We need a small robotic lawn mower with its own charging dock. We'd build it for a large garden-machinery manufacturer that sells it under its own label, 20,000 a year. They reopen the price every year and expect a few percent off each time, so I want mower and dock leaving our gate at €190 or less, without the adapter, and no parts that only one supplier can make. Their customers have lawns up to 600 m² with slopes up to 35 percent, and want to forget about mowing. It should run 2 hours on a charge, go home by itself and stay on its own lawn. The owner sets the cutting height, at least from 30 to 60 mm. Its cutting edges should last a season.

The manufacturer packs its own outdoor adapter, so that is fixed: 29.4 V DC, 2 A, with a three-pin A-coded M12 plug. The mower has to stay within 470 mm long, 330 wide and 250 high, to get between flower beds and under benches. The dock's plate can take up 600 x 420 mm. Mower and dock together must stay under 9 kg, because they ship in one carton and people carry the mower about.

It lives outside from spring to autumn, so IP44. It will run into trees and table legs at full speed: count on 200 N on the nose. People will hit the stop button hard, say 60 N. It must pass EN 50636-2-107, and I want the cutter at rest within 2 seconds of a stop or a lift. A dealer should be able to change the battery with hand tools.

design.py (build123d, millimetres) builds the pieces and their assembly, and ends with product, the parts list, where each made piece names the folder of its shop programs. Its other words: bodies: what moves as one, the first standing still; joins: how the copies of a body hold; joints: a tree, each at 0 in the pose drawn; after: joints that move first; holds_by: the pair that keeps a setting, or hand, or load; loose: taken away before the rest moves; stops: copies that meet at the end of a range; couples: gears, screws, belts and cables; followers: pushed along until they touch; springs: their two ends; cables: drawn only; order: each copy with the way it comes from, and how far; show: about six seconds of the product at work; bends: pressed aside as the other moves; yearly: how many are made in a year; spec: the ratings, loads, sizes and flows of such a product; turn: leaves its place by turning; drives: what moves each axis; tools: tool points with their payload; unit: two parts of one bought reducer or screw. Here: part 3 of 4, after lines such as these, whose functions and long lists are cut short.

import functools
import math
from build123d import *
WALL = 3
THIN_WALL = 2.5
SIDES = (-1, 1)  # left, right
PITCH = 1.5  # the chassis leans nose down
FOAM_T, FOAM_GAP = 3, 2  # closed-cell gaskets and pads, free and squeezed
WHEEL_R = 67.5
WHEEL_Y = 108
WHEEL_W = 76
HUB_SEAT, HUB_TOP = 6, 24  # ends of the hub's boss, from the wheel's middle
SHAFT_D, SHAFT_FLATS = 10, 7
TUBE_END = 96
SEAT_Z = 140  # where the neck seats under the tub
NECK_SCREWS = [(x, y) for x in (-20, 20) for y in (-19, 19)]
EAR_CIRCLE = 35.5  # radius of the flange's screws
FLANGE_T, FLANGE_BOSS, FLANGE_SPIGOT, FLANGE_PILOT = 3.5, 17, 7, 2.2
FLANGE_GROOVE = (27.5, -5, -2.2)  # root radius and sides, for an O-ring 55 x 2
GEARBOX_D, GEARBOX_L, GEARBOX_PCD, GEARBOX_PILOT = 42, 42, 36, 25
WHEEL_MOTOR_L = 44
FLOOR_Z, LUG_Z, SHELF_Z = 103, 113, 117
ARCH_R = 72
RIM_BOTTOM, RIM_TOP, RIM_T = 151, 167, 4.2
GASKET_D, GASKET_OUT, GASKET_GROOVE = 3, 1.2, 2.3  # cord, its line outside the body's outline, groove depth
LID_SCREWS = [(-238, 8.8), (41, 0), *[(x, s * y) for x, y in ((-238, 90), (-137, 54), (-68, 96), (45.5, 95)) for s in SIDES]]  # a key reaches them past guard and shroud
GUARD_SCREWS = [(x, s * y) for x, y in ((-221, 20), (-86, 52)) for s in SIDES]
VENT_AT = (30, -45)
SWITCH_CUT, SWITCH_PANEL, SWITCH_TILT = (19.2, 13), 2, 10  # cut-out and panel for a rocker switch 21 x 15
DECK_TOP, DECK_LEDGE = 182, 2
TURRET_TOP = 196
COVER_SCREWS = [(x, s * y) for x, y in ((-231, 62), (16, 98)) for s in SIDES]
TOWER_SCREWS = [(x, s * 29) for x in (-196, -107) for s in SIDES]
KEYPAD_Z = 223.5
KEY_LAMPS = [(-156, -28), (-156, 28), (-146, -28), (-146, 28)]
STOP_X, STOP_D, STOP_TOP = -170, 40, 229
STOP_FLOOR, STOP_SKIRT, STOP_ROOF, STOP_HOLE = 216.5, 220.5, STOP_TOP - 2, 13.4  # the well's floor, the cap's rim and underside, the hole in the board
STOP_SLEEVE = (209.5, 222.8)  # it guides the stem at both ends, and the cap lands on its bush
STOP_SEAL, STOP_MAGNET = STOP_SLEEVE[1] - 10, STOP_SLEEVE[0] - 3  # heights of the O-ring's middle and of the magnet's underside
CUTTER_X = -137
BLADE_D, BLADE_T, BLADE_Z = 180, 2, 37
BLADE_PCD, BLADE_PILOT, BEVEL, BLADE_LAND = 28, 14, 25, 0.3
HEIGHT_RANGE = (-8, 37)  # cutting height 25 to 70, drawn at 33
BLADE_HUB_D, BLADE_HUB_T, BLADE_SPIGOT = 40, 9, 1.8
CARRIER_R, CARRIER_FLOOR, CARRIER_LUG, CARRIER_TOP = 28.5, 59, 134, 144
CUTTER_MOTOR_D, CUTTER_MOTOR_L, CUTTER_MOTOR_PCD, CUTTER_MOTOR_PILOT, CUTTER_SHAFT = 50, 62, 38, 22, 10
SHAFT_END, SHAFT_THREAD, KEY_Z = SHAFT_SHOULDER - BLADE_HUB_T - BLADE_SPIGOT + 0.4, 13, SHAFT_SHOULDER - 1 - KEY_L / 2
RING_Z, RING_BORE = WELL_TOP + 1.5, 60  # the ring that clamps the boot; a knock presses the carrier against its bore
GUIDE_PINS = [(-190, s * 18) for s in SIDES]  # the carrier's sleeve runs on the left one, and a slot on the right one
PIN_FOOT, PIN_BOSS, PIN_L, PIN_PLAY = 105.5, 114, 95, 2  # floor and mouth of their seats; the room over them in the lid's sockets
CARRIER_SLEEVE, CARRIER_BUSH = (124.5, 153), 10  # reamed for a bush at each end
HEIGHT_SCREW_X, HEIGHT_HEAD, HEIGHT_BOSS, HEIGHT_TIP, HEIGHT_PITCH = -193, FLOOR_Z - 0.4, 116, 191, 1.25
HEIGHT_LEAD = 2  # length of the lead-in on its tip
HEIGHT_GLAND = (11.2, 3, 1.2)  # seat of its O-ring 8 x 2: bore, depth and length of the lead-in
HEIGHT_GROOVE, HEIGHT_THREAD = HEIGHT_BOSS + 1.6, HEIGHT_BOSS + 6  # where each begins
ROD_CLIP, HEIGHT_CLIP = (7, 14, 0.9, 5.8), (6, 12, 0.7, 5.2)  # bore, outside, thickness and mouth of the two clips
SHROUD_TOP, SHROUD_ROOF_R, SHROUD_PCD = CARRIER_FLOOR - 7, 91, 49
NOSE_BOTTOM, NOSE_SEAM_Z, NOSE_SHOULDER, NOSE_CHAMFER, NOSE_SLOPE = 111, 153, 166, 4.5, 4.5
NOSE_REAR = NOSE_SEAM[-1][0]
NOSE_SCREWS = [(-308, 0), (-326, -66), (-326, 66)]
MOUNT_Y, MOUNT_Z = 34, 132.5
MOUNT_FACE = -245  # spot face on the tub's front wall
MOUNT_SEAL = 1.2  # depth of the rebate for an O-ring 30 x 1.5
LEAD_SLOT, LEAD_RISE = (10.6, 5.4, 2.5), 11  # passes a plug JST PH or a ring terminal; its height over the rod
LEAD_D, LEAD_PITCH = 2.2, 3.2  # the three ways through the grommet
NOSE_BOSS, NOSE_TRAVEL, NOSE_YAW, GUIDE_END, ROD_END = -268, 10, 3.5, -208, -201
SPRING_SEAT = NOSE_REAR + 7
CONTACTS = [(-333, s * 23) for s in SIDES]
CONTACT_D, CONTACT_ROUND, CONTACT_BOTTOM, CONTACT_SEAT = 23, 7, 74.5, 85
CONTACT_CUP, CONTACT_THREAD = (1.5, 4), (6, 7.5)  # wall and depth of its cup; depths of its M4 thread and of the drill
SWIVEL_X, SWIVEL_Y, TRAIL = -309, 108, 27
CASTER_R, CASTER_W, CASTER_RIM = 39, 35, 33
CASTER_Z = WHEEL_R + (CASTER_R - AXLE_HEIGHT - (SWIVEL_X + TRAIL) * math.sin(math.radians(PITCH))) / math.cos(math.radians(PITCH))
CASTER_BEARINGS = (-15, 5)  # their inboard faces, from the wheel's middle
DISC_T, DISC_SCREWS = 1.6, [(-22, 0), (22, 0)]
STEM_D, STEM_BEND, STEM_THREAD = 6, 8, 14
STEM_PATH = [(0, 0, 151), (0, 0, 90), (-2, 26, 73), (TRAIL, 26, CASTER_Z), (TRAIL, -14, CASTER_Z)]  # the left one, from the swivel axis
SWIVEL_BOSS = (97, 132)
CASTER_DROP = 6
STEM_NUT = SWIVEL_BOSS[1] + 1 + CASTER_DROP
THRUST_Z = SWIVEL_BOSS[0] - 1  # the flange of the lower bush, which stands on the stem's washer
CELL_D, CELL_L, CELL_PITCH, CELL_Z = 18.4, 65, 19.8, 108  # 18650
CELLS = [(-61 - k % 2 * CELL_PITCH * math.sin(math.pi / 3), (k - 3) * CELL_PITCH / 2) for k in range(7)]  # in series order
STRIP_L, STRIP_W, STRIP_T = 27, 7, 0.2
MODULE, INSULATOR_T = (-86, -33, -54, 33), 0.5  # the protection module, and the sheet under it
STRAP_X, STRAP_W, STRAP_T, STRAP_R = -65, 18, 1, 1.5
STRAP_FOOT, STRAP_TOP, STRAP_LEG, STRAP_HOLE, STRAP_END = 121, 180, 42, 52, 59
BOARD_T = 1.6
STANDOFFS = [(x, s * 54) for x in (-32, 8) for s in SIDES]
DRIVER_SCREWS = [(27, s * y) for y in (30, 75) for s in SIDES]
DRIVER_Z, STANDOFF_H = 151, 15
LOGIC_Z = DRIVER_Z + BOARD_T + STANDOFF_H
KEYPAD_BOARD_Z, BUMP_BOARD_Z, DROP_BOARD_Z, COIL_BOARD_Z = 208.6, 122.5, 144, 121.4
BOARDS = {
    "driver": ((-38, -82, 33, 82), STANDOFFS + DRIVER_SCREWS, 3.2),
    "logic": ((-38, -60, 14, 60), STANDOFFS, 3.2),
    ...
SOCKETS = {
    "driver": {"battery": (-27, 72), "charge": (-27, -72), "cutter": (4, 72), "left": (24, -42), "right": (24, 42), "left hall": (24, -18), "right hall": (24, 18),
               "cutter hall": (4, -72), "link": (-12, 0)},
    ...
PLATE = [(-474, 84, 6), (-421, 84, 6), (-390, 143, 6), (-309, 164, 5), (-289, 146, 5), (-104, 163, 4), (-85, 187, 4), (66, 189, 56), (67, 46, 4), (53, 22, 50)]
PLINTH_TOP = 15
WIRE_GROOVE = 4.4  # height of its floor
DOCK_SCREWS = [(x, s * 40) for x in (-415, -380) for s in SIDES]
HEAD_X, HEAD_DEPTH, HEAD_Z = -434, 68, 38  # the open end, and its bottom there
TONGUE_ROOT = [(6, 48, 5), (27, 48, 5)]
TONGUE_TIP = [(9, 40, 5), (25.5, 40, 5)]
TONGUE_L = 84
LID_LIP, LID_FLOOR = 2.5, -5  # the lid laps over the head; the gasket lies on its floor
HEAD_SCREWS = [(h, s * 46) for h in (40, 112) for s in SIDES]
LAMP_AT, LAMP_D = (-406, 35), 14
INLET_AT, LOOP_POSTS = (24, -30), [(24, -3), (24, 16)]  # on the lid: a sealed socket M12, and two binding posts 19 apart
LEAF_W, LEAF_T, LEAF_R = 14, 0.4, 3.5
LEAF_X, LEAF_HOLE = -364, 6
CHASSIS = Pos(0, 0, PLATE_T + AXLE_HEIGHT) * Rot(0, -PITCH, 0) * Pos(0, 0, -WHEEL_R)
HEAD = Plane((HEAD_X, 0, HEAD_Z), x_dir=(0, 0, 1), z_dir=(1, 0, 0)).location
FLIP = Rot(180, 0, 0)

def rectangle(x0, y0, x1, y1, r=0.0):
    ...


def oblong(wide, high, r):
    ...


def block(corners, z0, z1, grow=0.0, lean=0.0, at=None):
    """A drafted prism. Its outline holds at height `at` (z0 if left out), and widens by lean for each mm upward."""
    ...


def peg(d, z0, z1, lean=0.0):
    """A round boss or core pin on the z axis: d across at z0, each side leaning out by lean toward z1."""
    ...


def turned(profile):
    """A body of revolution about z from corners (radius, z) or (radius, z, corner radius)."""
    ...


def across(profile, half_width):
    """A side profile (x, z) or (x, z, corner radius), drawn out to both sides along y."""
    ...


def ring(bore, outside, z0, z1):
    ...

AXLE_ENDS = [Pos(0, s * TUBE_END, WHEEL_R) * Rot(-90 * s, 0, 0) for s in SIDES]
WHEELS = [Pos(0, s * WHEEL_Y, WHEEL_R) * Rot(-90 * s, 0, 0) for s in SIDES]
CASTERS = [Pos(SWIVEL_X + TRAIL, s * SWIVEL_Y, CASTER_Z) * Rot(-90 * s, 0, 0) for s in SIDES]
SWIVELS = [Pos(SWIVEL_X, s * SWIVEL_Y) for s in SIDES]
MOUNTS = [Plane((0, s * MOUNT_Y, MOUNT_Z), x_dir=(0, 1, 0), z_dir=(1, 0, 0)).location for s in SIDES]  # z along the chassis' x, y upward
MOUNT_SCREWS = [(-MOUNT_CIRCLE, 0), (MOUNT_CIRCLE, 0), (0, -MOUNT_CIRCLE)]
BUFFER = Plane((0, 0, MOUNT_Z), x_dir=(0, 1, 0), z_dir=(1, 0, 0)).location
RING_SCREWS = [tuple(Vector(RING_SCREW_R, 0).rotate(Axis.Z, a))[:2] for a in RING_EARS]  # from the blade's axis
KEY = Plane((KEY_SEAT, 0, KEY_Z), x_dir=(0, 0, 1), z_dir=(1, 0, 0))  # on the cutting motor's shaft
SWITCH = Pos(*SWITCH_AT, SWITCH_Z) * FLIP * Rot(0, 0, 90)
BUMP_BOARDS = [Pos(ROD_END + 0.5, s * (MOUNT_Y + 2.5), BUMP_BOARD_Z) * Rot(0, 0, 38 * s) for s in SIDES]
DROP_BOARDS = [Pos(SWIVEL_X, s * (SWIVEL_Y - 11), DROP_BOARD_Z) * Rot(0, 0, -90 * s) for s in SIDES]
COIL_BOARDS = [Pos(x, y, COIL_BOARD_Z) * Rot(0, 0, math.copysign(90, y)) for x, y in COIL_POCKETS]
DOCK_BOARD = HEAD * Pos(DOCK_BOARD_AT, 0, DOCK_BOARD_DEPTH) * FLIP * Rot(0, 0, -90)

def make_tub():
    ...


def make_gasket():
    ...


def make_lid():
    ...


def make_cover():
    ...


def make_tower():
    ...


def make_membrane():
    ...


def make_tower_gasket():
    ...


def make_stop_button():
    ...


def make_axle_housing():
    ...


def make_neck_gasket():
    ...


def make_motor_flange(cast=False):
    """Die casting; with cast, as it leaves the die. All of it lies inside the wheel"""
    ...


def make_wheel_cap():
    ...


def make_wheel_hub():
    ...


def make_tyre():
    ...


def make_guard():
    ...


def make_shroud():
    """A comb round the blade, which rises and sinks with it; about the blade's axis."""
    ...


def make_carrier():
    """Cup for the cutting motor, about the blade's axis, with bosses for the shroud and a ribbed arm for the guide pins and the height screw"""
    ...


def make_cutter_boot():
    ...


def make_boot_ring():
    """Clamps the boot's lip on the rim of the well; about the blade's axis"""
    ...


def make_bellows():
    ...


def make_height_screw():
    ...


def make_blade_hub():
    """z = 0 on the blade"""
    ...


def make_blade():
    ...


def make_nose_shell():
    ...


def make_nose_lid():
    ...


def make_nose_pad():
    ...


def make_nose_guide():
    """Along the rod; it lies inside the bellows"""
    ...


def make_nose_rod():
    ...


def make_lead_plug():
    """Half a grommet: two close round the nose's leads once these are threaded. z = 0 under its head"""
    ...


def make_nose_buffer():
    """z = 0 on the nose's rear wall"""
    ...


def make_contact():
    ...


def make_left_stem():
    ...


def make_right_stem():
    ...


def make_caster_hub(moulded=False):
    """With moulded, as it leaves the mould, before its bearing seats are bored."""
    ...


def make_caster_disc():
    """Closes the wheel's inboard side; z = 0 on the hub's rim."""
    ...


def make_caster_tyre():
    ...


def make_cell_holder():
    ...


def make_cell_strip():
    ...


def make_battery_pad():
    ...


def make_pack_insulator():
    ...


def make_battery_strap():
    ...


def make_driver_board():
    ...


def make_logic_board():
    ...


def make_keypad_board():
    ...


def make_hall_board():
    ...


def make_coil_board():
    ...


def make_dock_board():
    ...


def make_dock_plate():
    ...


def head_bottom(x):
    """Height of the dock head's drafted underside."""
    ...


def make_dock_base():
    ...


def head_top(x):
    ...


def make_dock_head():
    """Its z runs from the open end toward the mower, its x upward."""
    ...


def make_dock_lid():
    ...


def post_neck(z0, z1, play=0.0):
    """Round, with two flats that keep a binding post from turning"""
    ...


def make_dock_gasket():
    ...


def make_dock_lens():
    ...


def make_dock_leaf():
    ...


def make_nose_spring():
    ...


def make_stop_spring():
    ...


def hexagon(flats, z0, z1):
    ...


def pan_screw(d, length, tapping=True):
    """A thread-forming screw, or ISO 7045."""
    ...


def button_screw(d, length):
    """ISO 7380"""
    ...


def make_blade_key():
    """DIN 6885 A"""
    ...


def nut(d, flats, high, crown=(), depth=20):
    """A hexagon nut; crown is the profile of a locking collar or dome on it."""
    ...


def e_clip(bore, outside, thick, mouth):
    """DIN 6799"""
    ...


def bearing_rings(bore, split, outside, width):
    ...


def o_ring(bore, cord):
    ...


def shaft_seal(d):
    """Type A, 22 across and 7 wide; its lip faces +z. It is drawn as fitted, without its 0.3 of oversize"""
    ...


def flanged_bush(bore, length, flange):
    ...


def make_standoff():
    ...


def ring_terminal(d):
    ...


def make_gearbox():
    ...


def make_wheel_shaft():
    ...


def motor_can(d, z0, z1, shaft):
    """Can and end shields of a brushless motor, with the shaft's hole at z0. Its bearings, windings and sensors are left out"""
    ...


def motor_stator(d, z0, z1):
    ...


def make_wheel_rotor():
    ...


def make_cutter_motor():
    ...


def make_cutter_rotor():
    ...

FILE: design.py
def make_cell():
    r = CELL_D / 2
    return turned([(0, 0), (r - 0.4, 0), (r, 0.5), (r, CELL_L - 1.7), (r - 0.4, CELL_L - 1.2), (3.3, CELL_L - 1.2), (3.3, CELL_L), (0, CELL_L)])


def make_guide_pin():
    return turned([(0, 0), (3.2, 0), (4, 0.8), (4, PIN_L - 0.8), (3.2, PIN_L), (0, PIN_L)])


def make_vent():
    with BuildPart() as vent:
        add([hexagon(13, -3, 0), ring(4, 8, 0, 7.5)])
    return vent.part


def make_main_switch():
    """z = 0 on the panel. Its seals and contacts are left out"""
    end, barb = SWITCH_CUT[0] / 2, -SWITCH_PANEL - 0.02
    with BuildPart() as housing:
        add([block(oblong(21, 15, 1), 0, 2), block(oblong(*SWITCH_CUT, 0), -12.5, 0, -0.1)])
        add([across([(s * (end - 0.2), barb), (s * (end + 0.5), barb), (s * (end - 0.2), -8)], 2.8) for s in SIDES])
        add([Pos(x, 0) * block(oblong(0.8, 4.8, 0), -20, -12.5) for x in (0, 7)])
        add([block(oblong(17, 11.2, 0), -2.38, 2), Pos(0, 0, 1) * Rot(90, 0, 0) * peg(1.3, -6.2, 6.2)], mode=Mode.SUBTRACT)
    return housing.part


def make_switch_rocker():
    with BuildPart() as rocker:
        add([across([(-8, -2), (8, -2), (7.6, 2.7), (0, 1.3), (-7.6, 2.7)], 5.5), Rot(90, 0, 0) * peg(1.2, -6.1, 6.1)])
    return rocker.part


def make_light_pipe():
    return turned([(0, -11.5), (1.5, -11.5), (1.5, 0), (1.9, 0), (1.9, 0.5, 0.3), (0, 0.6)])


def make_inlet():
    """z = 0 on the panel. Its contacts are drawn as one"""
    return turned([(0, -19), (2.5, -19), (2.5, -15), (8, -15), (8, 0), (10, 0), (10, 4), (6, 4), (6, -5), (4.2, -5), (4.2, 3), (0, 3)])


def make_binding_post():
    """z = 0 on the panel; its cap is drawn screwed down on the wire."""
    with BuildPart() as post:
        add(turned([(0, -20), (2, -20), (2, 0), (6, 0), (6, 4), (3, 4), (3, 6.2), (6, 6.2), (5.5, 22, 1), (2, 22), (2, 8), (0, 8)]))
        add(post_neck(0.2 - WALL, 0, 0.15))
    return post.part


def at(x, y, z):
    """A point of the chassis, from the floor."""
    return [round(v, 3) for v in (CHASSIS * Pos(x, y, z)).position]


def way(x, y, z):
    return [round(v, 6) for v in (Rot(0, -PITCH, 0) * Pos(x, y, z)).position]


def up(places, z):
    return [CHASSIS * Pos(x, y, z) for x, y in places]


def down(places, z):
    return [place * FLIP for place in up(places, z)]


def circle(pcd, start=45):
    return [Rot(0, 0, a) * Pos(pcd / 2, 0) for a in range(start, 360, 90)]


def board_screws(places, kind, z=BOARD_T):
    return [CHASSIS * place * Pos(x, y, z) for place in places for x, y in BOARDS[kind][1]]


def copies(piece, places):
    return [place * piece for place in places]


def strip_places():
    """Six links in series, on top and underneath in turn, and a tab at each end."""
    low, high = CELL_Z - STRIP_T, CELL_Z + CELL_L
    links = [Pos((x0 + x1) / 2, (y0 + y1) / 2, low if k % 2 else high) * Rot(0, 0, math.degrees(math.atan2(y1 - y0, x1 - x0))) for k, ((x0, y0), (x1, y1)) in enumerate(zip(CELLS, CELLS[1:]))]
    return links + [Pos(*CELLS[k], z) * Rot(0, 0, a) * Pos(-10, 0) for k, z, a in ((0, low, 25), (6, high, -25))]


CUTTER = CHASSIS * Pos(CUTTER_X, 0)
CUTTER_MOTOR = CUTTER * Pos(0, 0, CARRIER_FLOOR + WALL)
HEIGHT = CHASSIS * Pos(HEIGHT_SCREW_X, 0)
STOP = CHASSIS * Pos(STOP_X, 0)
PACK_TOP = CELL_Z + CELL_L + STRIP_T
TONGUE_SLOPE = (TONGUE_ROOT[1][0] - TONGUE_TIP[1][0]) / (TONGUE_L + WALL + 0.2)
LEAVES = [Pos(LEAF_X, y, HEAD_Z + TONGUE_ROOT[1][0] - TONGUE_SLOPE * (LEAF_X - HEAD_X - HEAD_DEPTH + WALL + 0.2)) * Rot(0, math.degrees(math.atan(TONGUE_SLOPE)), 0) for _, y in CONTACTS]
LENS = Pos(*LAMP_AT, head_top(LAMP_AT[0])) * Rot(0, math.degrees(math.atan(head_top(0) - head_top(1))), 0)

if __name__ == "__main__":
    ends, wheels, casters, swivels, mounts = ([CHASSIS * p for p in places] for places in (AXLE_ENDS, WHEELS, CASTERS, SWIVELS, MOUNTS))
    each = lambda places, *shifts: [place * shift for place in places for shift in shifts]
    wheel_inner, wheel_outer = bearing_rings(10, 13.8, 22, 6)
    caster_inner, caster_outer = bearing_rings(6, 11.2, 19, 6)
    caster_seats = each(casters, *[Pos(0, 0, z) for z in CASTER_BEARINGS])
    bonded_seal = ring(4.5, 7, 0, 1)
    large_washer, lid_face = ring(4.3, 12, 0, 1), HEAD * Pos(0, 0, LID_FLOOR - WALL)
    posts, hub_face = [HEAD * Pos(*p, LID_FLOOR) for p in LOOP_POSTS], CUTTER * Pos(0, 0, BLADE_Z + BLADE_T - BLADE_SPIGOT) * FLIP
    assembly = Compound(children=[
        make_dock_plate(),  # Dock plate-1
        make_dock_base(),  # Dock base-1
        HEAD * make_dock_head(),  # Dock head-1
        HEAD * make_dock_lid(),  # Dock lid-1
        HEAD * Pos(0, 0, LID_FLOOR) * make_dock_gasket(),  # Dock gasket-1
        LENS * make_dock_lens(),  # Dock lens-1
        DOCK_BOARD * make_dock_board(),  # Dock board-1
        *copies(make_dock_leaf(), LEAVES),  # Dock leaf
        *copies(ring_terminal(3), each(LEAVES, Pos(LEAF_HOLE, 0, -WALL - 0.04) * Rot(0, 180, 0))),  # Leaf terminal

        *copies(pan_screw(3, 10, False), each(LEAVES, Pos(LEAF_HOLE, 0, LEAF_T))),  # Leaf screw
        *copies(nut(3, 5.5, 2.4, [(2.6, 2.4), (2.2, 4), (0, 4)]), each(LEAVES, Pos(LEAF_HOLE, 0, -WALL - 0.84) * FLIP)),  # Leaf nut
        *copies(pan_screw(2.9, 9.5), [DOCK_BOARD * Pos(*p, BOARD_T) for p in BOARDS["dock"][1]]),  # Dock board screw
        *copies(pan_screw(3.5, 13), [HEAD * Pos(*p, HEAD_DEPTH - 2 * WALL - 13.2) * FLIP for p in HEAD_SCREWS]),  # Dock lid screw
        *copies(pan_screw(4, 35, False), [Pos(*p, PLINTH_TOP - WALL) * FLIP for p in DOCK_SCREWS]),  # Dock screw
        *copies(nut(4, 7, 3.2), [Pos(x, y, head_bottom(x + 6) + WALL) for x, y in DOCK_SCREWS]),  # Dock nut
        lid_face * Pos(*INLET_AT) * FLIP * make_inlet(),  # Dock socket-1
        HEAD * Pos(*INLET_AT, LID_FLOOR) * nut(16, 19, 3),  # Socket nut-1
        *copies(make_binding_post(), [lid_face * Pos(*p) * FLIP for p in LOOP_POSTS]),  # Loop post
        *copies(large_washer, posts),  # Post washer
        *copies(ring_terminal(4), each(posts, Pos(0, 0, 1))),  # Post terminal
        *copies(nut(4, 7, 3.2), each(posts, Pos(0, 0, 1.8))),  # Post nut
        CHASSIS * make_tub(),  # Tub-1
        CHASSIS * Pos(*VENT_AT, WHEEL_R + ARCH_R) * make_vent(),  # Vent-1
        CHASSIS * Pos(*VENT_AT, WHEEL_R + ARCH_R + WALL) * nut(8, 13, 4),  # Vent nut-1
        CHASSIS * SWITCH * make_main_switch(),  # Main switch-1
        CHASSIS * SWITCH * Pos(0, 0, 1) * Rot(0, SWITCH_TILT, 0) * make_switch_rocker(),  # Switch rocker-1
        CHASSIS * Pos(0, 0, RIM_TOP - GASKET_GROOVE + GASKET_D / 2) * make_gasket(),  # Gasket-1
        CHASSIS * make_lid(),  # Lid-1
        *copies(ring(4, 5, -8, 0), down(LID_SCREWS, RIM_TOP)),  # Lid insert
        *copies(bonded_seal, down(LID_SCREWS, RIM_TOP - WALL)),  # Lid washer
        *copies(button_screw(4, 12), down(LID_SCREWS, RIM_TOP - WALL - 1)),  # Lid screw
        CHASSIS * make_cover(),  # Cover-1
        *copies(ring(3.6, 7.5, 0, 1), down(COVER_SCREWS, DECK_TOP - WALL)),  # Cover washer
        *copies(pan_screw(2.9, 9.5), down(COVER_SCREWS, DECK_TOP - WALL - 1)),  # Cover screw
        CHASSIS * make_tower(),  # Tower-1
        CHASSIS * Pos(0, 0, TURRET_TOP) * make_tower_gasket(),  # Tower gasket-1
        *copies(pan_screw(3.5, 13), down(TOWER_SCREWS, TURRET_TOP - WALL)),  # Tower screw
        CHASSIS * Pos(0, 0, KEYPAD_Z) * make_membrane(),  # Keypad membrane-1
        *copies(make_light_pipe(), up(KEY_LAMPS, KEYPAD_Z)),  # Light pipe
        CHASSIS * Pos(0, 0, KEYPAD_BOARD_Z) * make_keypad_board(),  # Keypad board-1
        *copies(pan_screw(2.2, 6.5), down(BOARDS["keypad"][1], KEYPAD_BOARD_Z)),  # Keypad screw
        STOP * make_stop_button(),  # Stop button-1
        STOP * Pos(0, 0, STOP_SEAL) * o_ring(7.5, 1.5),  # Stop seal-1
        STOP * Pos(0, 0, STOP_SLEEVE[1]) * flanged_bush(8, 10, 15),  # Stop bush-1
        STOP * Pos(0, 0, STOP_FLOOR) * make_stop_spring(),  # Stop spring-1
        STOP * Pos(0, 0, STOP_MAGNET) * ring(6.1, 12, 0, 3),  # Stop magnet-1
        STOP * Pos(0, 0, STOP_MAGNET) * FLIP * ring(3.2, 9, 0, 0.8),  # Stop washer-1
        STOP * Pos(0, 0, STOP_MAGNET - 0.8) * FLIP * pan_screw(2.9, 13),  # Stop screw-1
        CHASSIS * make_axle_housing(),  # Axle housing-1
        CHASSIS * Pos(0, 0, SEAT_Z - FOAM_T) * make_neck_gasket(),  # Neck gasket-1
        *copies(ring(4, 5, -8, 0), up(NECK_SCREWS, SEAT_Z)),  # Neck insert
        *copies(button_screw(4, 12), up(NECK_SCREWS, SEAT_Z + WALL)),  # Neck screw
        *copies(make_motor_flange(), ends),  # Motor flange
        *copies(o_ring(55, 2), each(ends, Pos(0, 0, sum(FLANGE_GROOVE[1:]) / 2))),  # Flange seal
        *copies(pan_screw(2.9, 13), each(each(ends, Pos(0, 0, FLANGE_T)), *circle(2 * EAR_CIRCLE, 0))),  # Flange screw
        *copies(make_gearbox(), ends),  # Gearbox
        *copies(motor_can(GEARBOX_D, -GEARBOX_L, -GEARBOX_L - WHEEL_MOTOR_L, 5), ends),  # Wheel motor
        *copies(motor_stator(GEARBOX_D, 9 - GEARBOX_L - WHEEL_MOTOR_L, -GEARBOX_L - 11), ends),  # Wheel stator
        *copies(make_wheel_rotor(), ends),  # Wheel rotor
        *copies(make_wheel_shaft(), ends),  # Wheel shaft
        *copies(bonded_seal, each(each(ends, Pos(0, 0, FLANGE_T)), *circle(GEARBOX_PCD))),  # Gearbox washer
        *copies(button_screw(4, 10), each(each(ends, Pos(0, 0, FLANGE_T + 1)), *circle(GEARBOX_PCD))),  # Gearbox screw
        *copies(wheel_outer, each(ends, Pos(0, 0, FLANGE_T))),  # Wheel bearing outer
        *copies(wheel_inner, each(ends, Pos(0, 0, FLANGE_T))),  # Wheel bearing inner
        *copies(shaft_seal(SHAFT_D), each(ends, Pos(0, 0, FLANGE_T + 13) * FLIP)),  # Wheel seal
        *copies(make_wheel_hub(), wheels),  # Wheel hub
        *copies(make_tyre(), wheels),  # Tyre
        *copies(ring(6.4, 12, 0, 1.6), each(wheels, Pos(0, 0, HUB_TOP))),  # Wheel washer
        *copies(nut(6, 10, 5.2, [(4.7, 5.2), (4, 7), (0, 7)]), each(wheels, Pos(0, 0, HUB_TOP + 1.6))),  # Wheel nut
        *copies(make_wheel_cap(), each(each(wheels, Pos(0, 0, WHEEL_W / 2)) + each(casters, Pos(0, 0, CASTER_W / 2)), Rot(0, 0, 45))),  # Wheel cap
        CHASSIS * make_guard(),  # Guard-1
        *copies(pan_screw(3.5, 13), down(GUARD_SCREWS, FLOOR_Z - 2.6)),  # Guard screw
        *copies(make_guide_pin(), up(GUIDE_PINS, PIN_FOOT)),  # Guide pin
        CUTTER * make_carrier(),  # Carrier-1
        *copies(flanged_bush(8, 10, 15), down(GUIDE_PINS[:1], CARRIER_SLEEVE[0]) + up(GUIDE_PINS[:1], CARRIER_SLEEVE[1])),  # Carrier bush
        HEIGHT * Pos(0, 0, CARRIER_TOP) * ring(8, 9, -10, 0),  # Height nut-1
        CUTTER * make_cutter_boot(),  # Cutter boot-1
        CUTTER * make_boot_ring(),  # Boot ring-1
        *copies(pan_screw(2.9, 13), [CUTTER * Pos(*p, RING_Z + WALL) for p in RING_SCREWS]),  # Ring screw
        CUTTER_MOTOR * make_cutter_motor(),  # Cutter motor-1
        CUTTER_MOTOR * motor_stator(CUTTER_MOTOR_D, 12, CUTTER_MOTOR_L - 10),  # Cutter stator-1
        CUTTER_MOTOR * make_cutter_rotor(),  # Cutter rotor-1
        *copies(bonded_seal, each([CUTTER * Pos(0, 0, CARRIER_FLOOR) * FLIP], *circle(CUTTER_MOTOR_PCD))),  # Cutter washer
        *copies(button_screw(4, 10), each([CUTTER * Pos(0, 0, CARRIER_FLOOR - 1) * FLIP], *circle(CUTTER_MOTOR_PCD))),  # Cutter screw
        CUTTER * Pos(0, 0, SHROUD_TOP) * shaft_seal(CUTTER_SHAFT),  # Cutter seal-1
        CUTTER * make_shroud(),  # Shroud-1
        *copies(pan_screw(2.9, 9.5), each([CUTTER * Pos(0, 0, SHROUD_TOP - THIN_WALL) * FLIP], *circle(SHROUD_PCD, 0))),  # Shroud screw
        CUTTER * Pos(0, 0, BLADE_Z + BLADE_T) * make_blade_hub(),  # Blade hub-1
        CUTTER_MOTOR * KEY.location * make_blade_key(),  # Blade key-1
        hub_face * large_washer,  # Hub washer-1
        hub_face * Pos(0, 0, 1) * button_screw(4, 12),  # Hub screw-1
        CUTTER * Pos(0, 0, BLADE_Z) * make_blade(),  # Blade-1
        *copies(button_screw(5, 10), each([CUTTER * Pos(0, 0, BLADE_Z) * FLIP], *circle(BLADE_PCD))),  # Blade screw
        HEIGHT * make_height_screw(),  # Height screw-1
        HEIGHT * Pos(0, 0, HEIGHT_BOSS - HEIGHT_GLAND[1] + 1.2) * o_ring(8, 2),  # Height seal-1
        HEIGHT * Pos(0, 0, HEIGHT_BOSS) * ring(8.4, 16, 0, 1.6),  # Height washer-1
        HEIGHT * Pos(0, 0, HEIGHT_GROOVE) * e_clip(*HEIGHT_CLIP),  # Height clip-1
        *copies(nut(8, 13, 4), each([HEIGHT * Pos(0, 0, CARRIER_TOP + HEIGHT_RANGE[1])], Pos(), Pos(0, 0, 4))),  # Jam nut
        *copies(make_nose_guide(), mounts),  # Nose guide
        *copies(o_ring(30, 1.5), each(mounts, Pos(0, 0, MOUNT_FACE - MOUNT_SEAL / 2))),  # Guide seal
        *copies(pan_screw(2.9, 9.5), each(mounts, *[Pos(*p, MOUNT_FACE - WALL) * FLIP for p in MOUNT_SCREWS])),  # Guide screw
        *copies(make_bellows(), mounts),  # Bellows
        *copies(make_nose_spring(), each(mounts, Pos(0, 0, SPRING_SEAT))),  # Nose spring
        *copies(make_nose_rod(), mounts),  # Nose rod
        *copies(make_lead_plug(), each(mounts, *[Pos(0, LEAD_RISE, NOSE_REAR - WALL - 0.25) * Rot(0, 0, a) for a in (0, 180)])),  # Lead plug
        CHASSIS * BUFFER * Pos(0, 0, NOSE_REAR) * make_nose_buffer(),  # Nose buffer-1
        *copies(e_clip(*ROD_CLIP), each(mounts, Pos(0, 0, GUIDE_END) * Rot(0, 0, -90))),  # Rod clip
        *copies(peg(5, 0, 3), each(mounts, Pos(0, 0, ROD_END - 3))),  # Bump magnet
        CHASSIS * make_nose_shell(),  # Nose shell-1
        CHASSIS * make_nose_lid(),  # Nose lid-1
        CHASSIS * make_nose_pad(),  # Nose pad-1
        *copies(pan_screw(3.5, 13), down(NOSE_SCREWS, NOSE_SEAM_Z - 4 - WALL)),  # Nose screw
        *copies(make_contact(), up(CONTACTS, CONTACT_BOTTOM)),  # Charging contact
        *copies(ring_terminal(4), up(CONTACTS, NOSE_BOTTOM + WALL)),  # Contact terminal
        *copies(ring(4.3, 9, 0, 0.5), up(CONTACTS, NOSE_BOTTOM + WALL + 0.8)),  # Contact washer
        *copies(pan_screw(4, 35, False), up(CONTACTS, NOSE_BOTTOM + WALL + 1.3)),  # Contact screw
        *copies(make_hall_board(), [CHASSIS * p for p in BUMP_BOARDS + DROP_BOARDS]),  # Hall board
        *copies(make_coil_board(), [CHASSIS * p for p in COIL_BOARDS]),  # Coil board
        *copies(pan_screw(2.2, 6.5), board_screws(BUMP_BOARDS + DROP_BOARDS, "hall") + board_screws(COIL_BOARDS, "coil")),  # Sensor screw
        *copies(flanged_bush(6, 8, 12), each(swivels, Pos(0, 0, SWIVEL_BOSS[1]), Pos(0, 0, SWIVEL_BOSS[0]) * FLIP)),  # Stem bush
        swivels[0] * make_left_stem(),  # Left stem-1
        swivels[1] * make_right_stem(),  # Right stem-1
        *copies(ring(6.4, 12, 0, 1.6), each(swivels, Pos(0, 0, THRUST_Z) * FLIP)),  # Thrust washer
        *copies(nut(6, 10, 3), each(swivels, Pos(0, 0, STEM_NUT))),  # Stem nut
        *copies(ring(6.1, 12, 0, 3), each(swivels, Pos(0, 0, STEM_NUT + 3))),  # Drop magnet
        *copies(nut(6, 10, 4.8, [(4.75, 4.8), (4.75, 12, 4.5), (0, 12)], 7.2), each(swivels, Pos(0, 0, STEM_NUT + 6))),  # Dome nut
        *copies(make_caster_hub(), casters),  # Caster hub
        *copies(make_caster_tyre(), casters),  # Caster tyre
        *copies(make_caster_disc(), each(casters, Pos(0, 0, -CASTER_W / 2))),  # Caster disc
        *copies(pan_screw(2.2, 6.5), each(casters, *[Pos(*p, -CASTER_W / 2) * FLIP for p in DISC_SCREWS])),  # Disc screw
        *copies(caster_outer, caster_seats),  # Caster bearing outer
        *copies(caster_inner, caster_seats),  # Caster bearing inner
        *copies(ring(STEM_D, 11, 0, 0.4), each(casters, Pos(0, 0, CASTER_BEARINGS[0] - 0.4), Pos(0, 0, CASTER_BEARINGS[1] + 6))),  # Retainer
        *copies(make_cell(), [CHASSIS * (Pos(*p, CELL_Z + CELL_L) * FLIP if k % 2 else Pos(*p, CELL_Z)) for k, p in enumerate(CELLS)]),  # Cell
        *copies(make_cell_holder(), [CHASSIS * Pos(0, 0, CELL_Z + 9) * FLIP, CHASSIS * Pos(0, 0, CELL_Z + CELL_L - 9)]),  # Cell holder
        *copies(make_cell_strip(), [CHASSIS * p for p in strip_places()]),  # Cell strip
        *copies(make_battery_pad(), [CHASSIS * Pos(0, 0, z) for z in (CELL_Z - FOAM_GAP, STRAP_TOP - FOAM_GAP)]),  # Battery pad
        CHASSIS * Pos(0, 0, PACK_TOP) * make_pack_insulator(),  # Pack insulator-1
        CHASSIS * block(rectangle(*MODULE, 1), PACK_TOP + INSULATOR_T, STRAP_TOP - FOAM_GAP),  # Battery protection-1
        CHASSIS * Pos(STRAP_X, 0) * Rot(0, 0, 90) * make_battery_strap(),  # Battery strap-1
        *copies(pan_screw(3.5, 13), up([(STRAP_X, s * STRAP_HOLE) for s in SIDES], STRAP_FOOT + STRAP_T)),  # Strap screw
        *copies(ring(3, 4, -5, 0), up(BOARDS["driver"][1], DRIVER_Z)),  # Board insert
        CHASSIS * Pos(0, 0, DRIVER_Z) * make_driver_board(),  # Driver board-1
        *copies(make_standoff(), up(STANDOFFS, DRIVER_Z + BOARD_T)),  # Standoff
        CHASSIS * Pos(0, 0, LOGIC_Z) * make_logic_board(),  # Logic board-1
        *copies(pan_screw(3, 6, False), up(DRIVER_SCREWS, DRIVER_Z + BOARD_T) + up(STANDOFFS, LOGIC_Z + BOARD_T)),  # Board screw
    ])


def made(name, material, finish, **more):
    return {name: {"folder": name.lower().replace(" ", "_"), "material": material, "finish": finish, **more}}


def bought(name, *pieces, **more):
    return {piece: {"bought": name, **more} for piece in pieces}


def thread(d, pitch, start, end, male=False):
    return {"male": male, "d": d, "pitch": pitch, "from": list(start), "to": list(end)}


def tapped(d, pitch, pcd, depth):
    return [thread(d, pitch, p.position, (p * Pos(0, 0, depth)).position) for p in circle(pcd)]


def named(piece, first, last=None):
    """Copies first to last of a piece; with one number, the first so many."""
    return [f"{piece}-{k}" for k in (range(first, last + 1) if last else range(1, first + 1))]


def numbered(k, *pieces):
    return [f"{piece}-{k}" for piece in pieces]


MATT, GLOSS, RUBBER, FOAM, STAINLESS = "#242426 plastic", "#08080a plastic", "#161617 rubber", "dark grey foam", "stainless steel"
A2 = dict(material="stainless steel 304", finish=STAINLESS)
GEARMOTOR = "brushless planetary gearbox motor 42 mm, 24 V 25 W, 64:1, 64 rpm, 2 N m, Hall sensors"
CUTTING_MOTOR = "brushless motor 50 mm, 24 V 100 W, 4200 rpm, two ball bearings, Hall sensors"
ROCKER = "sealed rocker switch 21 x 15, cut-out 19.2 x 13, 1-pole, 16 A, IP65, with its gasket"
INLET = "sealed circular connector M12 A, 3 pins, panel, front mount, 4 A, IP67, with its O-ring"
STEM_THREADS = [thread(STEM_D, 1, STEM_PATH[0], (0, 0, STEM_PATH[0][2] - STEM_THREAD), True)]

# Machine screws and the nuts without a locking collar have a patch of thread-locking lacquer, which their standard names don't say
# The cell strips come from nickel-plated coil, and the boards in the nose and the dock are varnished after soldering
PIECES = {
    **made("Tub", "ASA", MATT), **made("Lid", "ASA", GLOSS), **made("Cover", "ASA", GLOSS), **made("Tower", "ASA", GLOSS), **made("Gasket", "rubber EPDM", RUBBER),
    **made("Tower gasket", "foam", FOAM), **made("Dock gasket", "foam", FOAM), **made("Neck gasket", "foam", FOAM), **made("Keypad membrane", "PET", GLOSS),
    **made("Stop button", "PC", "#e0352f plastic"), **made("Stop spring", "stainless steel 304", STAINLESS),
    **made("Axle housing", "PA6-GF30", MATT), **made("Motor flange", "aluminium A380", "aluminium"),
    **made("Wheel hub", "PA6-GF30", MATT), **made("Tyre", "rubber NR", RUBBER), **made("Wheel cap", "PP", MATT),
    **made("Guard", "PP", MATT), **made("Shroud", "PA6-GF30", MATT), **made("Carrier", "PA6-GF30", MATT), **made("Cutter boot", "rubber EPDM", RUBBER),
    **made("Boot ring", "PA6-GF30", MATT), **made("Blade hub", "aluminium 6061-T6", "aluminium", threads=tapped(5, 0.8, BLADE_PCD, BLADE_HUB_T)),
    **made("Blade", "stainless steel 420", STAINLESS), **made("Nose buffer", "rubber EPDM", RUBBER),
    **made("Height screw", "stainless steel 304", STAINLESS, threads=[thread(8, HEIGHT_PITCH, (0, 0, HEIGHT_TIP - HEIGHT_LEAD), (0, 0, HEIGHT_THREAD), True)]),
    **made("Nose shell", "ASA", MATT), **made("Nose lid", "ASA", MATT), **made("Nose pad", "rubber EPDM", RUBBER), **made("Nose guide", "acetal (POM)", MATT),
    **made("Nose rod", "stainless steel 304", STAINLESS), **made("Nose spring", "stainless steel 304", STAINLESS), **made("Bellows", "rubber EPDM", RUBBER), **made("Lead plug", "rubber EPDM", RUBBER),
    **made("Charging contact", "stainless steel 304", STAINLESS, threads=[thread(4, 0.7, (0, 0, CONTACT_SEAT - CONTACT_BOTTOM), (0, 0, CONTACT_SEAT - CONTACT_BOTTOM - CONTACT_THREAD[0]))]),
    **made("Left stem", "stainless steel 304", STAINLESS, threads=STEM_THREADS), **made("Right stem", "stainless steel 304", STAINLESS, threads=STEM_THREADS),
    **made("Caster hub", "PP", MATT), **made("Caster disc", "PP", MATT), **made("Caster tyre", "TPE", RUBBER),
    **made("Cell holder", "PC-ABS V0", MATT), **made("Cell strip", "steel DC01", "nickel"), **made("Battery pad", "foam", FOAM),
    **made("Pack insulator", "PET", "white plastic"), **made("Battery strap", "galvanised steel DX51D", "zinc steel"),
    **{k: v for board in ("Driver", "Logic", "Keypad", "Hall", "Coil", "Dock") for k, v in made(f"{board} board", "FR4", "green").items()},
    **made("Dock plate", "PP", "#3a3a3c plastic"), **made("Dock base", "ASA", MATT), **made("Dock head", "ASA", MATT), **made("Dock lid", "ASA", MATT),
    **made("Dock lens", "PC", "white plastic"), **made("Dock leaf", "stainless spring steel 301", STAINLESS, flexible=True),
    **bought(GEARMOTOR, "Gearbox", material="steel", finish="steel", grams=360, threads=tapped(4, 0.7, GEARBOX_PCD, -8)),
    **bought(GEARMOTOR, "Wheel motor", material="steel", finish="blackened steel", grams=130),
    **bought(GEARMOTOR, "Wheel stator", material="copper and silicon steel", finish="copper", grams=130),
    **bought(GEARMOTOR, "Wheel rotor", material="steel", finish="nickel", grams=65),
    **bought(GEARMOTOR, "Wheel shaft", material="stainless steel", finish="steel", grams=35, threads=[thread(6, 1, (0, 0, 46), (0, 0, 36), True)]),
    **bought(CUTTING_MOTOR, "Cutter motor", material="steel", finish="blackened steel", grams=260, threads=tapped(4, 0.7, CUTTER_MOTOR_PCD, 8)),
    **bought(CUTTING_MOTOR, "Cutter stator", material="copper and silicon steel", finish="copper", grams=320),
    **bought(CUTTING_MOTOR, "Cutter rotor", material="stainless steel", finish="nickel", grams=170, threads=[thread(4, 0.7, (0, 0, SHAFT_END), (0, 0, SHAFT_END + SHAFT_THREAD))]),
    **bought("BEARING 6900", "Wheel bearing outer", "Wheel bearing inner", finish=STAINLESS),
    **bought("sealed ball bearing 626-2RS, 6 x 19 x 6", "Caster bearing outer", material="stainless steel", finish=STAINLESS, grams=5.5),
    **bought("sealed ball bearing 626-2RS, 6 x 19 x 6", "Caster bearing inner", material="stainless steel", finish=STAINLESS, grams=2.5),
    **bought("rotary shaft seal 10 x 22 x 7, type A, nbr", "Wheel seal", "Cutter seal", material="rubber NBR", finish=RUBBER, grams=4),
    **bought("parallel key DIN6885 A 2 x 2 x 8, steel C45", "Blade key", material="steel C45", finish="bright steel", grams=0.24),
    **bought("large washer ISO7093 M4, 12 x 1", "Hub washer", "Post washer", grams=0.8, **A2), **bought("large washer ISO7093 M3, 9 x 0.8", "Stop washer", grams=0.35, **A2),
    **bought("flanged plain bush 6 x 8 x 8, flange 12, plastic", "Stem bush", material="filled pa6 with solid lubricant", finish="dark grey plastic", grams=0.35),
    **bought("flanged plain bush 8 x 10 x 10, flange 15, plastic", "Carrier bush", "Stop bush", material="filled pa6 with solid lubricant", finish="dark grey plastic", grams=0.55),
    **bought("ORING 55x2", "Flange seal"), **bought("ORING 8x2", "Height seal"), **bought("ORING 7.5x1.5", "Stop seal"), **bought("ORING 30x1.5", "Guide seal"),
    **bought("bonded seal M4, 4.5 x 7 x 1, nitrile", "Lid washer", "Gearbox washer", "Cutter washer", material="stainless steel", finish=STAINLESS, grams=0.13),
    **bought("bonded seal M3, 3.6 x 7.5 x 1, nitrile", "Cover washer", material="stainless steel", finish=STAINLESS, grams=0.2),
    **bought("lithium-ion cell 18650, 3.7 V 2.5 Ah, sleeved", "Cell", material="nickel-plated steel", finish="nickel", grams=45),
    **bought(f"ISO2338 8x{PIN_L}", "Guide pin", **A2), **bought("MAGNET 5x3", "Bump magnet"),
    **bought(ROCKER, "Main switch", material="pa66", finish=MATT, grams=3), **bought(ROCKER, "Switch rocker", material="pa66", finish=MATT, grams=1),
    **bought(INLET, "Dock socket", material="brass", finish="nickel", grams=20, threads=[thread(16, 1.5, (0, 0, -15), (0, 0, 0), True)]),
    **bought(INLET, "Socket nut", material="brass", finish="nickel", grams=2.8, threads=[thread(16, 1.5, (0, 0, 0), (0, 0, 3))]),
    **bought("binding post 4 mm, M4 stud, 16 A", "Loop post", material="brass", finish=MATT, grams=8.4, threads=[thread(4, 0.7, (0, 0, -20), (0, 0, -WALL), True)]),
    **bought("lithium battery protection module 7S 25.9 V 2.5 Ah 10 A, with balancer and thermistor", "Battery protection", material="FR4", finish="blue plastic", grams=22),
    **bought("ring magnet 12 x 6 x 3, magnetised along, neodymium", "Drop magnet", "Stop magnet", material="neodymium", finish="nickel", grams=1.9),
    **bought("screw-in breather vent M8 x 1, PTFE membrane, with its O-ring", "Vent", material="PA6", finish=MATT, grams=1, threads=[thread(8, 1, (0, 0, 7.5), (0, 0, 0), True)]),
    **bought("panel light pipe 3 x 12", "Light pipe", material="PC", finish="clear", grams=0.1),
    **bought("push-on retaining clip for a 6 mm shaft", "Retainer", material="stainless spring steel 301", finish=STAINLESS, grams=0.2),
    **bought("ring terminal 1.5 mm2, M4", "Contact terminal", "Post terminal", material="tinned copper", finish="tin", grams=0.7),
    **bought("ring terminal 1.5 mm2, M3", "Leaf terminal", material="tinned copper", finish="tin", grams=0.6),
    **bought("brass board pillar M3, 15 long, with a stud of 6", "Standoff", material="brass", finish="brass", grams=3.2,
             threads=[thread(3, 0.5, (0, 0, 0), (0, 0, -6), True), thread(3, 0.5, (0, 0, STANDOFF_H), (0, 0, STANDOFF_H - 7))]),
    **bought("INSERT M4x8", "Lid insert", "Neck insert"), **bought("INSERT M3x5", "Board insert"), **bought("INSERT M8x10", "Height nut"),
    **bought("ISO7380 M4x12", "Lid screw", "Neck screw", "Hub screw", **A2), **bought("ISO7380 M4x10", "Gearbox screw", "Cutter screw", **A2), **bought("ISO7380 M5x10", "Blade screw", **A2),
    **bought("ISO7045 M3x6", "Board screw", **A2), **bought("ISO7045 M4x35", "Contact screw", "Dock screw", **A2),
    **bought("TAPPING 2.2x6.5", "Keypad screw", "Sensor screw", "Disc screw", **A2), **bought("ISO7045 M3x10", "Leaf screw", **A2), **bought("ISO10511 M3", "Leaf nut", **A2),
    **bought("TAPPING 2.9x9.5", "Cover screw", "Guide screw", "Shroud screw", "Dock board screw", **A2), **bought("TAPPING 2.9x13", "Flange screw", "Stop screw", "Ring screw", **A2),
    **bought("TAPPING 3.5x13", "Tower screw", "Guard screw", "Nose screw", "Strap screw", "Dock lid screw", **A2),
    **bought("ISO4032 M4", "Dock nut", "Post nut", **A2), **bought("ISO7040 M6", "Wheel nut", **A2), **bought("ISO4035 M6", "Stem nut", **A2), **bought("DIN1587 M6", "Dome nut", **A2),
    **bought("ISO4035 M8x1", "Vent nut", **A2), **bought("ISO7089 M6", "Wheel washer", "Thrust washer", **A2), **bought("ISO7089 M8", "Height washer", **A2),
    **bought("DIN6799 6", "Height clip", **A2), **bought("DIN6799 7", "Rod clip", **A2), **bought("ISO4035 M8", "Jam nut", **A2), **bought("DIN137 M4", "Contact washer", **A2),
}


def side_bodies(k, side):
    caster_bearings = lambda ring: named(f"Caster bearing {ring}", 2 * k - 1, 2 * k)
    return {
        f"{side} wheel": numbered(k, "Wheel hub", "Tyre", "Wheel shaft", "Wheel bearing inner", "Wheel washer", "Wheel nut", "Wheel cap"),
        f"{side} rotor": numbered(k, "Wheel rotor"),
        f"{side} caster": [f"{side.title()} stem-1", *numbered(k, "Thrust washer", "Stem nut", "Drop magnet", "Dome nut"), *caster_bearings("inner"), *named("Retainer", 2 * k - 1, 2 * k)],
        f"{side} caster wheel": [*numbered(k, "Caster hub", "Caster tyre", "Caster disc"), *named("Disc screw", 2 * k - 1, 2 * k), f"Wheel cap-{k + 2}", *caster_bearings("outer")],
    }


def side_joins(k):
    # Tyres and bellows are stretched on rather than pressed, and each bellows' front cuff grips the nose's collar in the same way
    # The wheel bearing's seats are N7 and k5 but drawn at their nominal sizes, and the rod's knurl isn't drawn
    pairs = [("Tyre", "Wheel hub", "press"), ("Wheel cap", "Wheel hub", "snap"), ("Wheel bearing outer", "Motor flange", "press"), ("Wheel bearing inner", "Wheel shaft", "press"),
             ("Wheel seal", "Motor flange", "press"), ("Caster tyre", "Caster hub", "press"), ("Bump magnet", "Nose rod", "glue"),
             ("Bellows", "Nose guide", "press"), ("Rod clip", "Nose rod", "snap")]
    stem = ("Left stem-1", "Right stem-1")[k - 1]
    return [*[[f"{a}-{k}", f"{b}-{k}", how] for a, b, how in pairs], [f"Wheel cap-{k + 2}", f"Caster hub-{k}", "snap"],
            *[[f"{a}-{n}", b, how] for n in (2 * k - 1, 2 * k) for a, b, how in (("Caster bearing outer", f"Caster hub-{k}", "press"), ("Retainer", stem, "clamp"), ("Stem bush", "Nose shell-1", "press"),
                                                                                   ("Lead plug", "Nose shell-1", "snap"))],
            [f"Guide pin-{k}", "Tub-1", "press"], [f"Carrier bush-{k}", "Carrier-1", "press"], [f"Nose rod-{k}", "Nose shell-1", "press"], [f"Thrust washer-{k}", stem, "weld"],
            *[[cell, f"Cell holder-{k}", "glue"] for cell in named("Cell", 7)]]


def side_joints(s, side):
    axle = dict(type="hinge", on="chassis", at=at(0, s * WHEEL_Y, WHEEL_R), axis=[0, 1, 0])
    return [
        {"name": f"{side} wheel", "moves": f"{side} wheel", **axle},
        {"name": f"{side} rotor", "moves": f"{side} rotor", **axle},
        {"name": f"{side} caster", "type": "turn-slide", "on": "nose", "moves": f"{side} caster", "at": at(SWIVEL_X, s * SWIVEL_Y, SWIVEL_BOSS[0]), "axis": way(0, 0, 1),
         "range": {"slide": [-CASTER_DROP, 0], "turn": [-180, 180]}, "after": OFF_DOCK},
        {"name": f"{side} caster wheel", "type": "hinge", "on": f"{side} caster", "moves": f"{side} caster wheel", "at": at(SWIVEL_X + TRAIL, s * SWIVEL_Y, CASTER_Z), "axis": [0, 1, 0]},
    ]


def lead(d, finish, *stretches):
    """A cable through (body, points...) stretches; points of the mower's bodies are the chassis'."""
    stations = [(body, Vector(p if body == "dock" else at(*p))) for body, *points in stretches for p in points]
    heading = lambda k: (stations[min(k + 1, len(stations) - 1)][1] - stations[max(k - 1, 0)][1]).normalized()
    return {"d": d, "finish": finish, "through": [[body, [round(v, 2) for v in p], [round(v, 3) for v in heading(k)]] for k, (body, p) in enumerate(stations)]}


def bundle(signal, *stretches):
    shifts = [Vector(*[0.9 * (k == axis) - 0.3 for axis in range(3)]) for k in range(3)]
    return [lead(0.9, f"{colour} plastic", *[(body, *[tuple(Vector(p) + shift) for p in points]) for body, *points in stretches]) for colour, shift in zip(("red", "black", signal), shifts)]


def socket(kind, name, lift=0, place=None):
    """A point over a board's socket; lift is from the board's top."""
    place = place or Pos(0, 0, {"driver": DRIVER_Z, "logic": LOGIC_Z, "keypad": KEYPAD_BOARD_Z}[kind])
    return tuple((place * Pos(*SOCKETS[kind][name], BOARD_T + lift)).position)

def side_cables(s, side):
    k = s > 0
    on = lambda *points: [(x, s * y, z) for x, y, z in points]
    motor_end = TUBE_END - GEARBOX_L - WHEEL_MOTOR_L
    plugged = lambda kind, name, rise: [socket(kind, name, rise), socket(kind, name)]
    through_mount = lambda lane: [on(*[(x, MOUNT_Y + lane * LEAD_PITCH, MOUNT_Z + LEAD_RISE) for x in ends]) for ends in ((NOSE_REAR - 8, NOSE_REAR + 3), (MOUNT_FACE - 8, MOUNT_FACE + 8))]
    along_tub = lambda z: on((-214, 39, z), (-192, 49, z), (-165, 48, z), (-137, 40, z), (-108, 46, z), (-82, 51, z))
    drop, coil, charge = map(through_mount, (1, 0, -1))
    bump = [socket("hall", "lead", lift, BUMP_BOARDS[k]) for lift in (0, 10)]
    return [
        lead(3.6, "black rubber", ("chassis", *on((8, motor_end, 72), (6, 4, 86), (4, 4, 110), (4, 4, 134), (6, 5.5, 143.5), (15, 12, 147), (34, 24, 147), (41, 29, 158), (35, 37, 170)), *plugged("driver", side, 13))),
        lead(2.6, "grey plastic", ("chassis", *on((-8, motor_end, 72), (-6, 4, 86), (-3, 4, 110), (-2, 4, 136), (12, 6, 146.5), (30, 13, 147), (39, 16, 155), (34, 17, 167)), *plugged("driver", f"{side} hall", 11))),
        *bundle("white", ("nose", *[socket("hall", "lead", lift, DROP_BOARDS[k]) for lift in (0, 7)], *on((-305, 60, 151), (-299, 42, 146)), *drop[0]),
             ("chassis", *drop[1], *along_tub(152), *on((-56, 52, 160), (-43, 45, 177)), *plugged("logic", f"{side} drop", 10))),
        *bundle("blue", ("nose", *[socket("coil", "lead", lift, COIL_BOARDS[k]) for lift in (0, 10)], *on((-300, 62, 138), (-299, 40, 140)), *coil[0]),
             ("chassis", *coil[1], *along_tub(149), *on((-54, 50, 156), (-43, 34, 175)), *plugged("logic", f"{side} coil", 10))),
        lead(2, "red plastic" if k else "black plastic", ("nose", *on((CONTACTS[1][0] + 10, CONTACTS[1][1], NOSE_BOTTOM + WALL + 1.7), (-314, 22, 119), (-300, 27, 138)), *charge[0]),
             ("chassis", *charge[1], *along_tub(146), *([(-55, 50, 146), (-44, 30, 149), (-44, -40, 158)] if k else [(-55, -56, 152)]), (-36, -68 - 4 * (not k), 168), *plugged("driver", "charge", 12))),
        *bundle("yellow", ("chassis", *bump, *on((-178, 52, 148)), *along_tub(155)[2:], *on((-54, 49, 166), (-44, 24, 180)), *plugged("logic", f"{side} bump", 11))),
    ]


def cutter_lead(s, d, finish, name):
    """Out through the carrier's notch, and in a loop that takes up its stroke."""
    top = CARRIER_FLOOR + WALL + CUTTER_MOTOR_L
    return lead(d, finish, ("carrier", *[(CUTTER_X + x, s * y, top + z) for x, y, z in ((8, 3, 0), (12, 3, 10), (24, 4, 14), (33, 8, 15))]),
                ("chassis", *[(x, s * y, z) for x, y, z in ((-101, 26, 156), (-106, 35, 172), (-96, 35, 185), (-66, 36, 187), (-36, 62, 185), (-8, 72, 178))], socket("driver", name, 14), socket("driver", name)))


def balance_lead(k):
    """From the strip between cells k and k + 1 to the protection module."""
    x, y = CELLS[k if k % 2 else k - 1]
    way = [(x, y - 2, PACK_TOP - 0.4), (-88, y - 4, 172.8), (-89.5, y - 4, 175)] if k % 2 else [(x, y + 2, CELL_Z - STRIP_T), (-87, y + 6, 109), (-90, y + 7, 118), (-90, y + 7, 165), (-89, y + 7, 175)]
    return lead(0.9, "white plastic", ("chassis", *way, (MODULE[0], way[-1][1], PACK_TOP + 3)))


def boundary_wire():
    """Both ends of the loop round the lawn. One lies alone in the plate's groove and guides the mower in; the other leaves the dock in line with it."""
    first, second = [tuple((HEAD * Pos(h - 3, y, LID_FLOOR - WALL - 5.1)).position) for h, y in LOOP_POSTS]
    front, groove = PLATE[0][0], WIRE_GROOVE + 1.2
    return [lead(2.2, "black plastic", ("dock", first, (-449, 3, 45), (-461, 2, 25), (front - 4, 1, 17), (front - 11, 0, 9), (front - 4, 0, 1.7), (front + 6, 0, 1.5), (-400, 0, 1.5), (-368, 0, 2), (-354, 0, 2.2),
                                        (-340, 0, groove - 0.3), *[(x, 0, groove) for x in (-325, -150, 20, 50)])),
            lead(2.2, "black plastic", ("dock", second, (-449, -16, 45), (-461, -14, 20), (front - 6, -9, 8), (front - 18, -5, 1.6), (front - 28, -3, 1.2)))]


def side_steps(k, s):
    out, inward = [0, s, 0], [0, -s, 0]
    put = lambda copies, way_in, travel=130: {"put": copies, "from": way_in, "travel": travel}
    four, pair = (lambda piece: named(piece, 4 * k - 3, 4 * k)), (2 * k - 1, 2 * k)
    drive = {"group": f"drive {k}", "steps": [
        {"put": numbered(k, "Motor flange")}, put(numbered(k, "Flange seal"), inward, 20), put(numbered(k, "Wheel bearing outer", "Wheel bearing inner"), out, 30),
        # A tube backs the bearing's inner ring while the shaft goes in; the seal follows over a sleeve on the shaft's flats.
        put(numbered(k, "Gearbox", "Wheel motor", "Wheel stator", "Wheel rotor", "Wheel shaft"), inward, 70), put(four("Gearbox washer"), out, 60), put(four("Gearbox screw"), out, 60),
        put(numbered(k, "Wheel seal"), out, 60)]}
    wheel = {"group": f"wheel {k}", "steps": [{"put": numbered(k, "Wheel hub")}, put(numbered(k, "Tyre"), out, 90)]}
    stem = {"group": f"stem {k}", "steps": [{"put": [("Left stem-1", "Right stem-1")[k - 1]]}, put(numbered(k, "Thrust washer"), UP, 70)]}
    rings = lambda n: numbered(n, "Caster bearing outer", "Caster bearing inner")
    caster = {"group": f"caster wheel {k}", "steps": [
        {"put": numbered(k, "Caster hub")}, put(numbered(k, "Caster tyre"), out, 45), put(rings(pair[0]), inward, 20), put(rings(pair[1]), out, 20), put(numbered(k, "Caster disc"), inward, 20),
        put(named("Disc screw", *pair), inward, 20)]}
    return {
        "axle": [drive, put([f"@drive {k}"], out), put(four("Flange screw"), out, 70)],
        "wheel": [wheel, put([f"@wheel {k}"], out, 90), *[put(numbered(k, piece), out, 30) for piece in ("Wheel washer", "Wheel nut", "Wheel cap")]],
        "caster": [stem, put([f"@stem {k}"], DOWN, 90), *[put(numbered(k, piece), UP, 40) for piece in ("Stem nut", "Drop magnet", "Dome nut")],
                   put([f"Retainer-{pair[0]}"], out, 50), caster, put([f"@caster wheel {k}"], out, 50), put([f"Retainer-{pair[1]}"], out, 30), put([f"Wheel cap-{k + 2}"], out, 30)],
    }


def from_side(way_in, travel, *batches):
    return [{"put": [batch] if isinstance(batch, str) else batch, "from": way_in, "travel": travel} for batch in batches]


def group(name, first, *steps):
    return {"group": name, "steps": [{"put": [first]}, *steps]}


UP, DOWN, FRONT, REAR = way(0, 0, 1), way(0, 0, -1), way(-1, 0, 0), way(1, 0, 0)
BACKED, MOWN = 450, 720  # mm from the dock
OFF_DOCK = {"travel.slide": BACKED}
LEFT, RIGHT = side_steps(1, -1), side_steps(2, 1)
HALF_TURN = math.pi * WHEEL_Y  # what a wheel rolls while the mower turns about
WHEEL_RPM, BLADE_RPM = 64, 4200
TURNS_PER_MM = 360 / HEIGHT_PITCH  # degrees of the height screw

ORDER = [
    {"put": ["Dock plate-1"]},
    group("head", "Dock head-1", *from_side([0, 0, 1], 130, "Dock lens-1", named("Dock leaf", 2), named("Leaf screw", 2)),
          *[{"put": named(piece, 2), "path": [[0, 0, -8], [-90, 0, 0]]} for piece in ("Leaf terminal", "Leaf nut")],
          *from_side([-1, 0, 0], 90, "Dock board-1", named("Dock board screw", 4))),
    *from_side([0, 0, 1], 50, "Dock base-1", "@head"),
    *[{"put": named("Dock nut", first, first + 1), "path": [[0, 0, 8], [-70, 0, 0]]} for first in (3, 1)], *from_side([0, 0, -1], 50, named("Dock screw", 4)),
    group("dock lid", "Dock lid-1", *from_side([-1, 0, 0], 40, "Dock socket-1", named("Loop post", 2)),
          *from_side([1, 0, 0], 70, "Socket nut-1", *[named(piece, 2) for piece in ("Post washer", "Post terminal", "Post nut")], "Dock gasket-1")),
    *from_side([-1, 0, 0], 90, "@dock lid", named("Dock lid screw", 4)),
    group(
        "mower", "Tub-1",
        *from_side(DOWN, 50, "Vent-1", ["Main switch-1", "Switch rocker-1"]),
        *from_side(UP, 130, "Vent nut-1", named("Board insert", 8), "Cutter boot-1", "Boot ring-1", named("Ring screw", 4), named("Guide pin", 2)),
        *from_side(FRONT, 80, named("Guide seal", 2), named("Nose guide", 2), named("Guide screw", 6)),
        group("axle", "Axle housing-1", *from_side(UP, 20, named("Neck insert", 4)), *LEFT["axle"], *RIGHT["axle"]),
        *from_side(DOWN, 60, "Neck gasket-1", "@axle"), *from_side(UP, 60, named("Neck screw", 4)),
        *from_side(DOWN, 110, "Height screw-1"), *from_side(UP, 90, "Height seal-1", "Height washer-1"),
        {"put": ["Height clip-1"], "path": [way(-16, 0, 0), way(0, 0, 90)]},
        *from_side(UP, 70, named("Hall board", 2), named("Sensor screw", 4)),
        group("cutter", "Carrier-1", *from_side(UP, 30, "Carrier bush-2", "Height nut-1"), *from_side(DOWN, 20, "Carrier bush-1", "Cutter seal-1"),
              *from_side(UP, 120, ["Cutter motor-1", "Cutter stator-1", "Cutter rotor-1"]), *from_side(DOWN, 40, named("Cutter washer", 4), named("Cutter screw", 4)), *from_side(REAR, 10, "Blade key-1")),
        *from_side(UP, 180, "@cutter"), *from_side(UP, 30, "Jam nut-1", "Jam nut-2"),
        group("nose", "Nose shell-1", *from_side(REAR, 30, "Nose buffer-1", named("Nose rod", 2), named("Bump magnet", 2)),
              *from_side(UP, 40, ["Stem bush-1", "Stem bush-3"]), *from_side(DOWN, 30, ["Stem bush-2", "Stem bush-4"], named("Charging contact", 2)),
              *from_side(UP, 90, named("Contact terminal", 2), named("Contact washer", 2), named("Contact screw", 2), named("Coil board", 2), named("Sensor screw", 9, 12), named("Hall board", 3, 4), named("Sensor screw", 5, 8)),
              *LEFT["caster"], *RIGHT["caster"], *from_side(FRONT, 20, "Nose pad-1")),
        # The guides' lands and the tub's slots are greased first; dry, they would jam when the casters are hit.
        *from_side(FRONT, 110, named("Nose spring", 2), named("Bellows", 2), "@nose"), *from_side(UP, 60, named("Rod clip", 2)),
        # The leads are threaded with their plugs on, and the grommets closed round them, before the nose is shut.
        *[{"put": [f"Lead plug-{n}" for n in halves], "path": [way(-10, 0, 0), way(0, 0, 30)]} for halves in ((2, 4), (1, 3))],
        *from_side(UP, 30, "Nose lid-1"), *from_side(DOWN, 130, named("Nose screw", 3)),
        *from_side(UP, 50, "Driver board-1", named("Standoff", 4), named("Board screw", 4), "Logic board-1", named("Board screw", 5, 8)),
        group("battery", "Cell holder-1", *from_side(UP, 80, named("Cell", 7), "Cell holder-2", [f"Cell strip-{n}" for n in (1, 3, 5, 8)]), *from_side(DOWN, 10, [f"Cell strip-{n}" for n in (2, 4, 6, 7)]),
              *from_side(UP, 10, "Pack insulator-1", "Battery protection-1", "Battery pad-2")),
        *from_side(UP, 100, "Battery pad-1", "@battery", "Battery strap-1", named("Strap screw", 2), "Gasket-1"),
        group("lid", "Lid-1", *from_side(DOWN, 20, named("Lid insert", 10)),
              group("tower", "Tower-1", *from_side(UP, 30, "Keypad membrane-1", named("Light pipe", 4), "Stop seal-1", "Stop bush-1", "Stop spring-1", "Stop button-1"),
                    *from_side(DOWN, 40, "Stop magnet-1", "Stop washer-1", "Stop screw-1", "Keypad board-1", named("Keypad screw", 4))),
              *from_side(UP, 20, "Tower gasket-1", "@tower"), *from_side(DOWN, 50, named("Tower screw", 4)), *from_side(UP, 70, "Cover-1"), *from_side(DOWN, 30, named("Cover washer", 4), named("Cover screw", 4))),
        *from_side(UP, 40, "@lid"), *from_side(DOWN, 180, named("Lid washer", 10), named("Lid screw", 10)),
        *from_side(DOWN, 120, "Guard-1", named("Guard screw", 4), "Shroud-1", named("Shroud screw", 4), "Blade hub-1", "Hub washer-1", "Hub screw-1", "Blade-1", named("Blade screw", 4)),
        *LEFT["wheel"], *RIGHT["wheel"]),
    {"put": ["@mower"], "from": [1, 0, 0], "travel": BACKED},
]

DOCK = [*numbered(1, "Dock plate", "Dock base", "Dock head", "Dock lid", "Dock gasket", "Dock lens", "Dock board", "Dock socket", "Socket nut"), *named("Dock board screw", 4), *named("Dock lid screw", 4),
        *named("Dock screw", 4), *named("Dock nut", 4), *[c for k in (1, 2) for c in numbered(k, "Dock leaf", "Leaf terminal", "Leaf screw", "Leaf nut", "Loop post", "Post washer", "Post terminal", "Post nut")]]
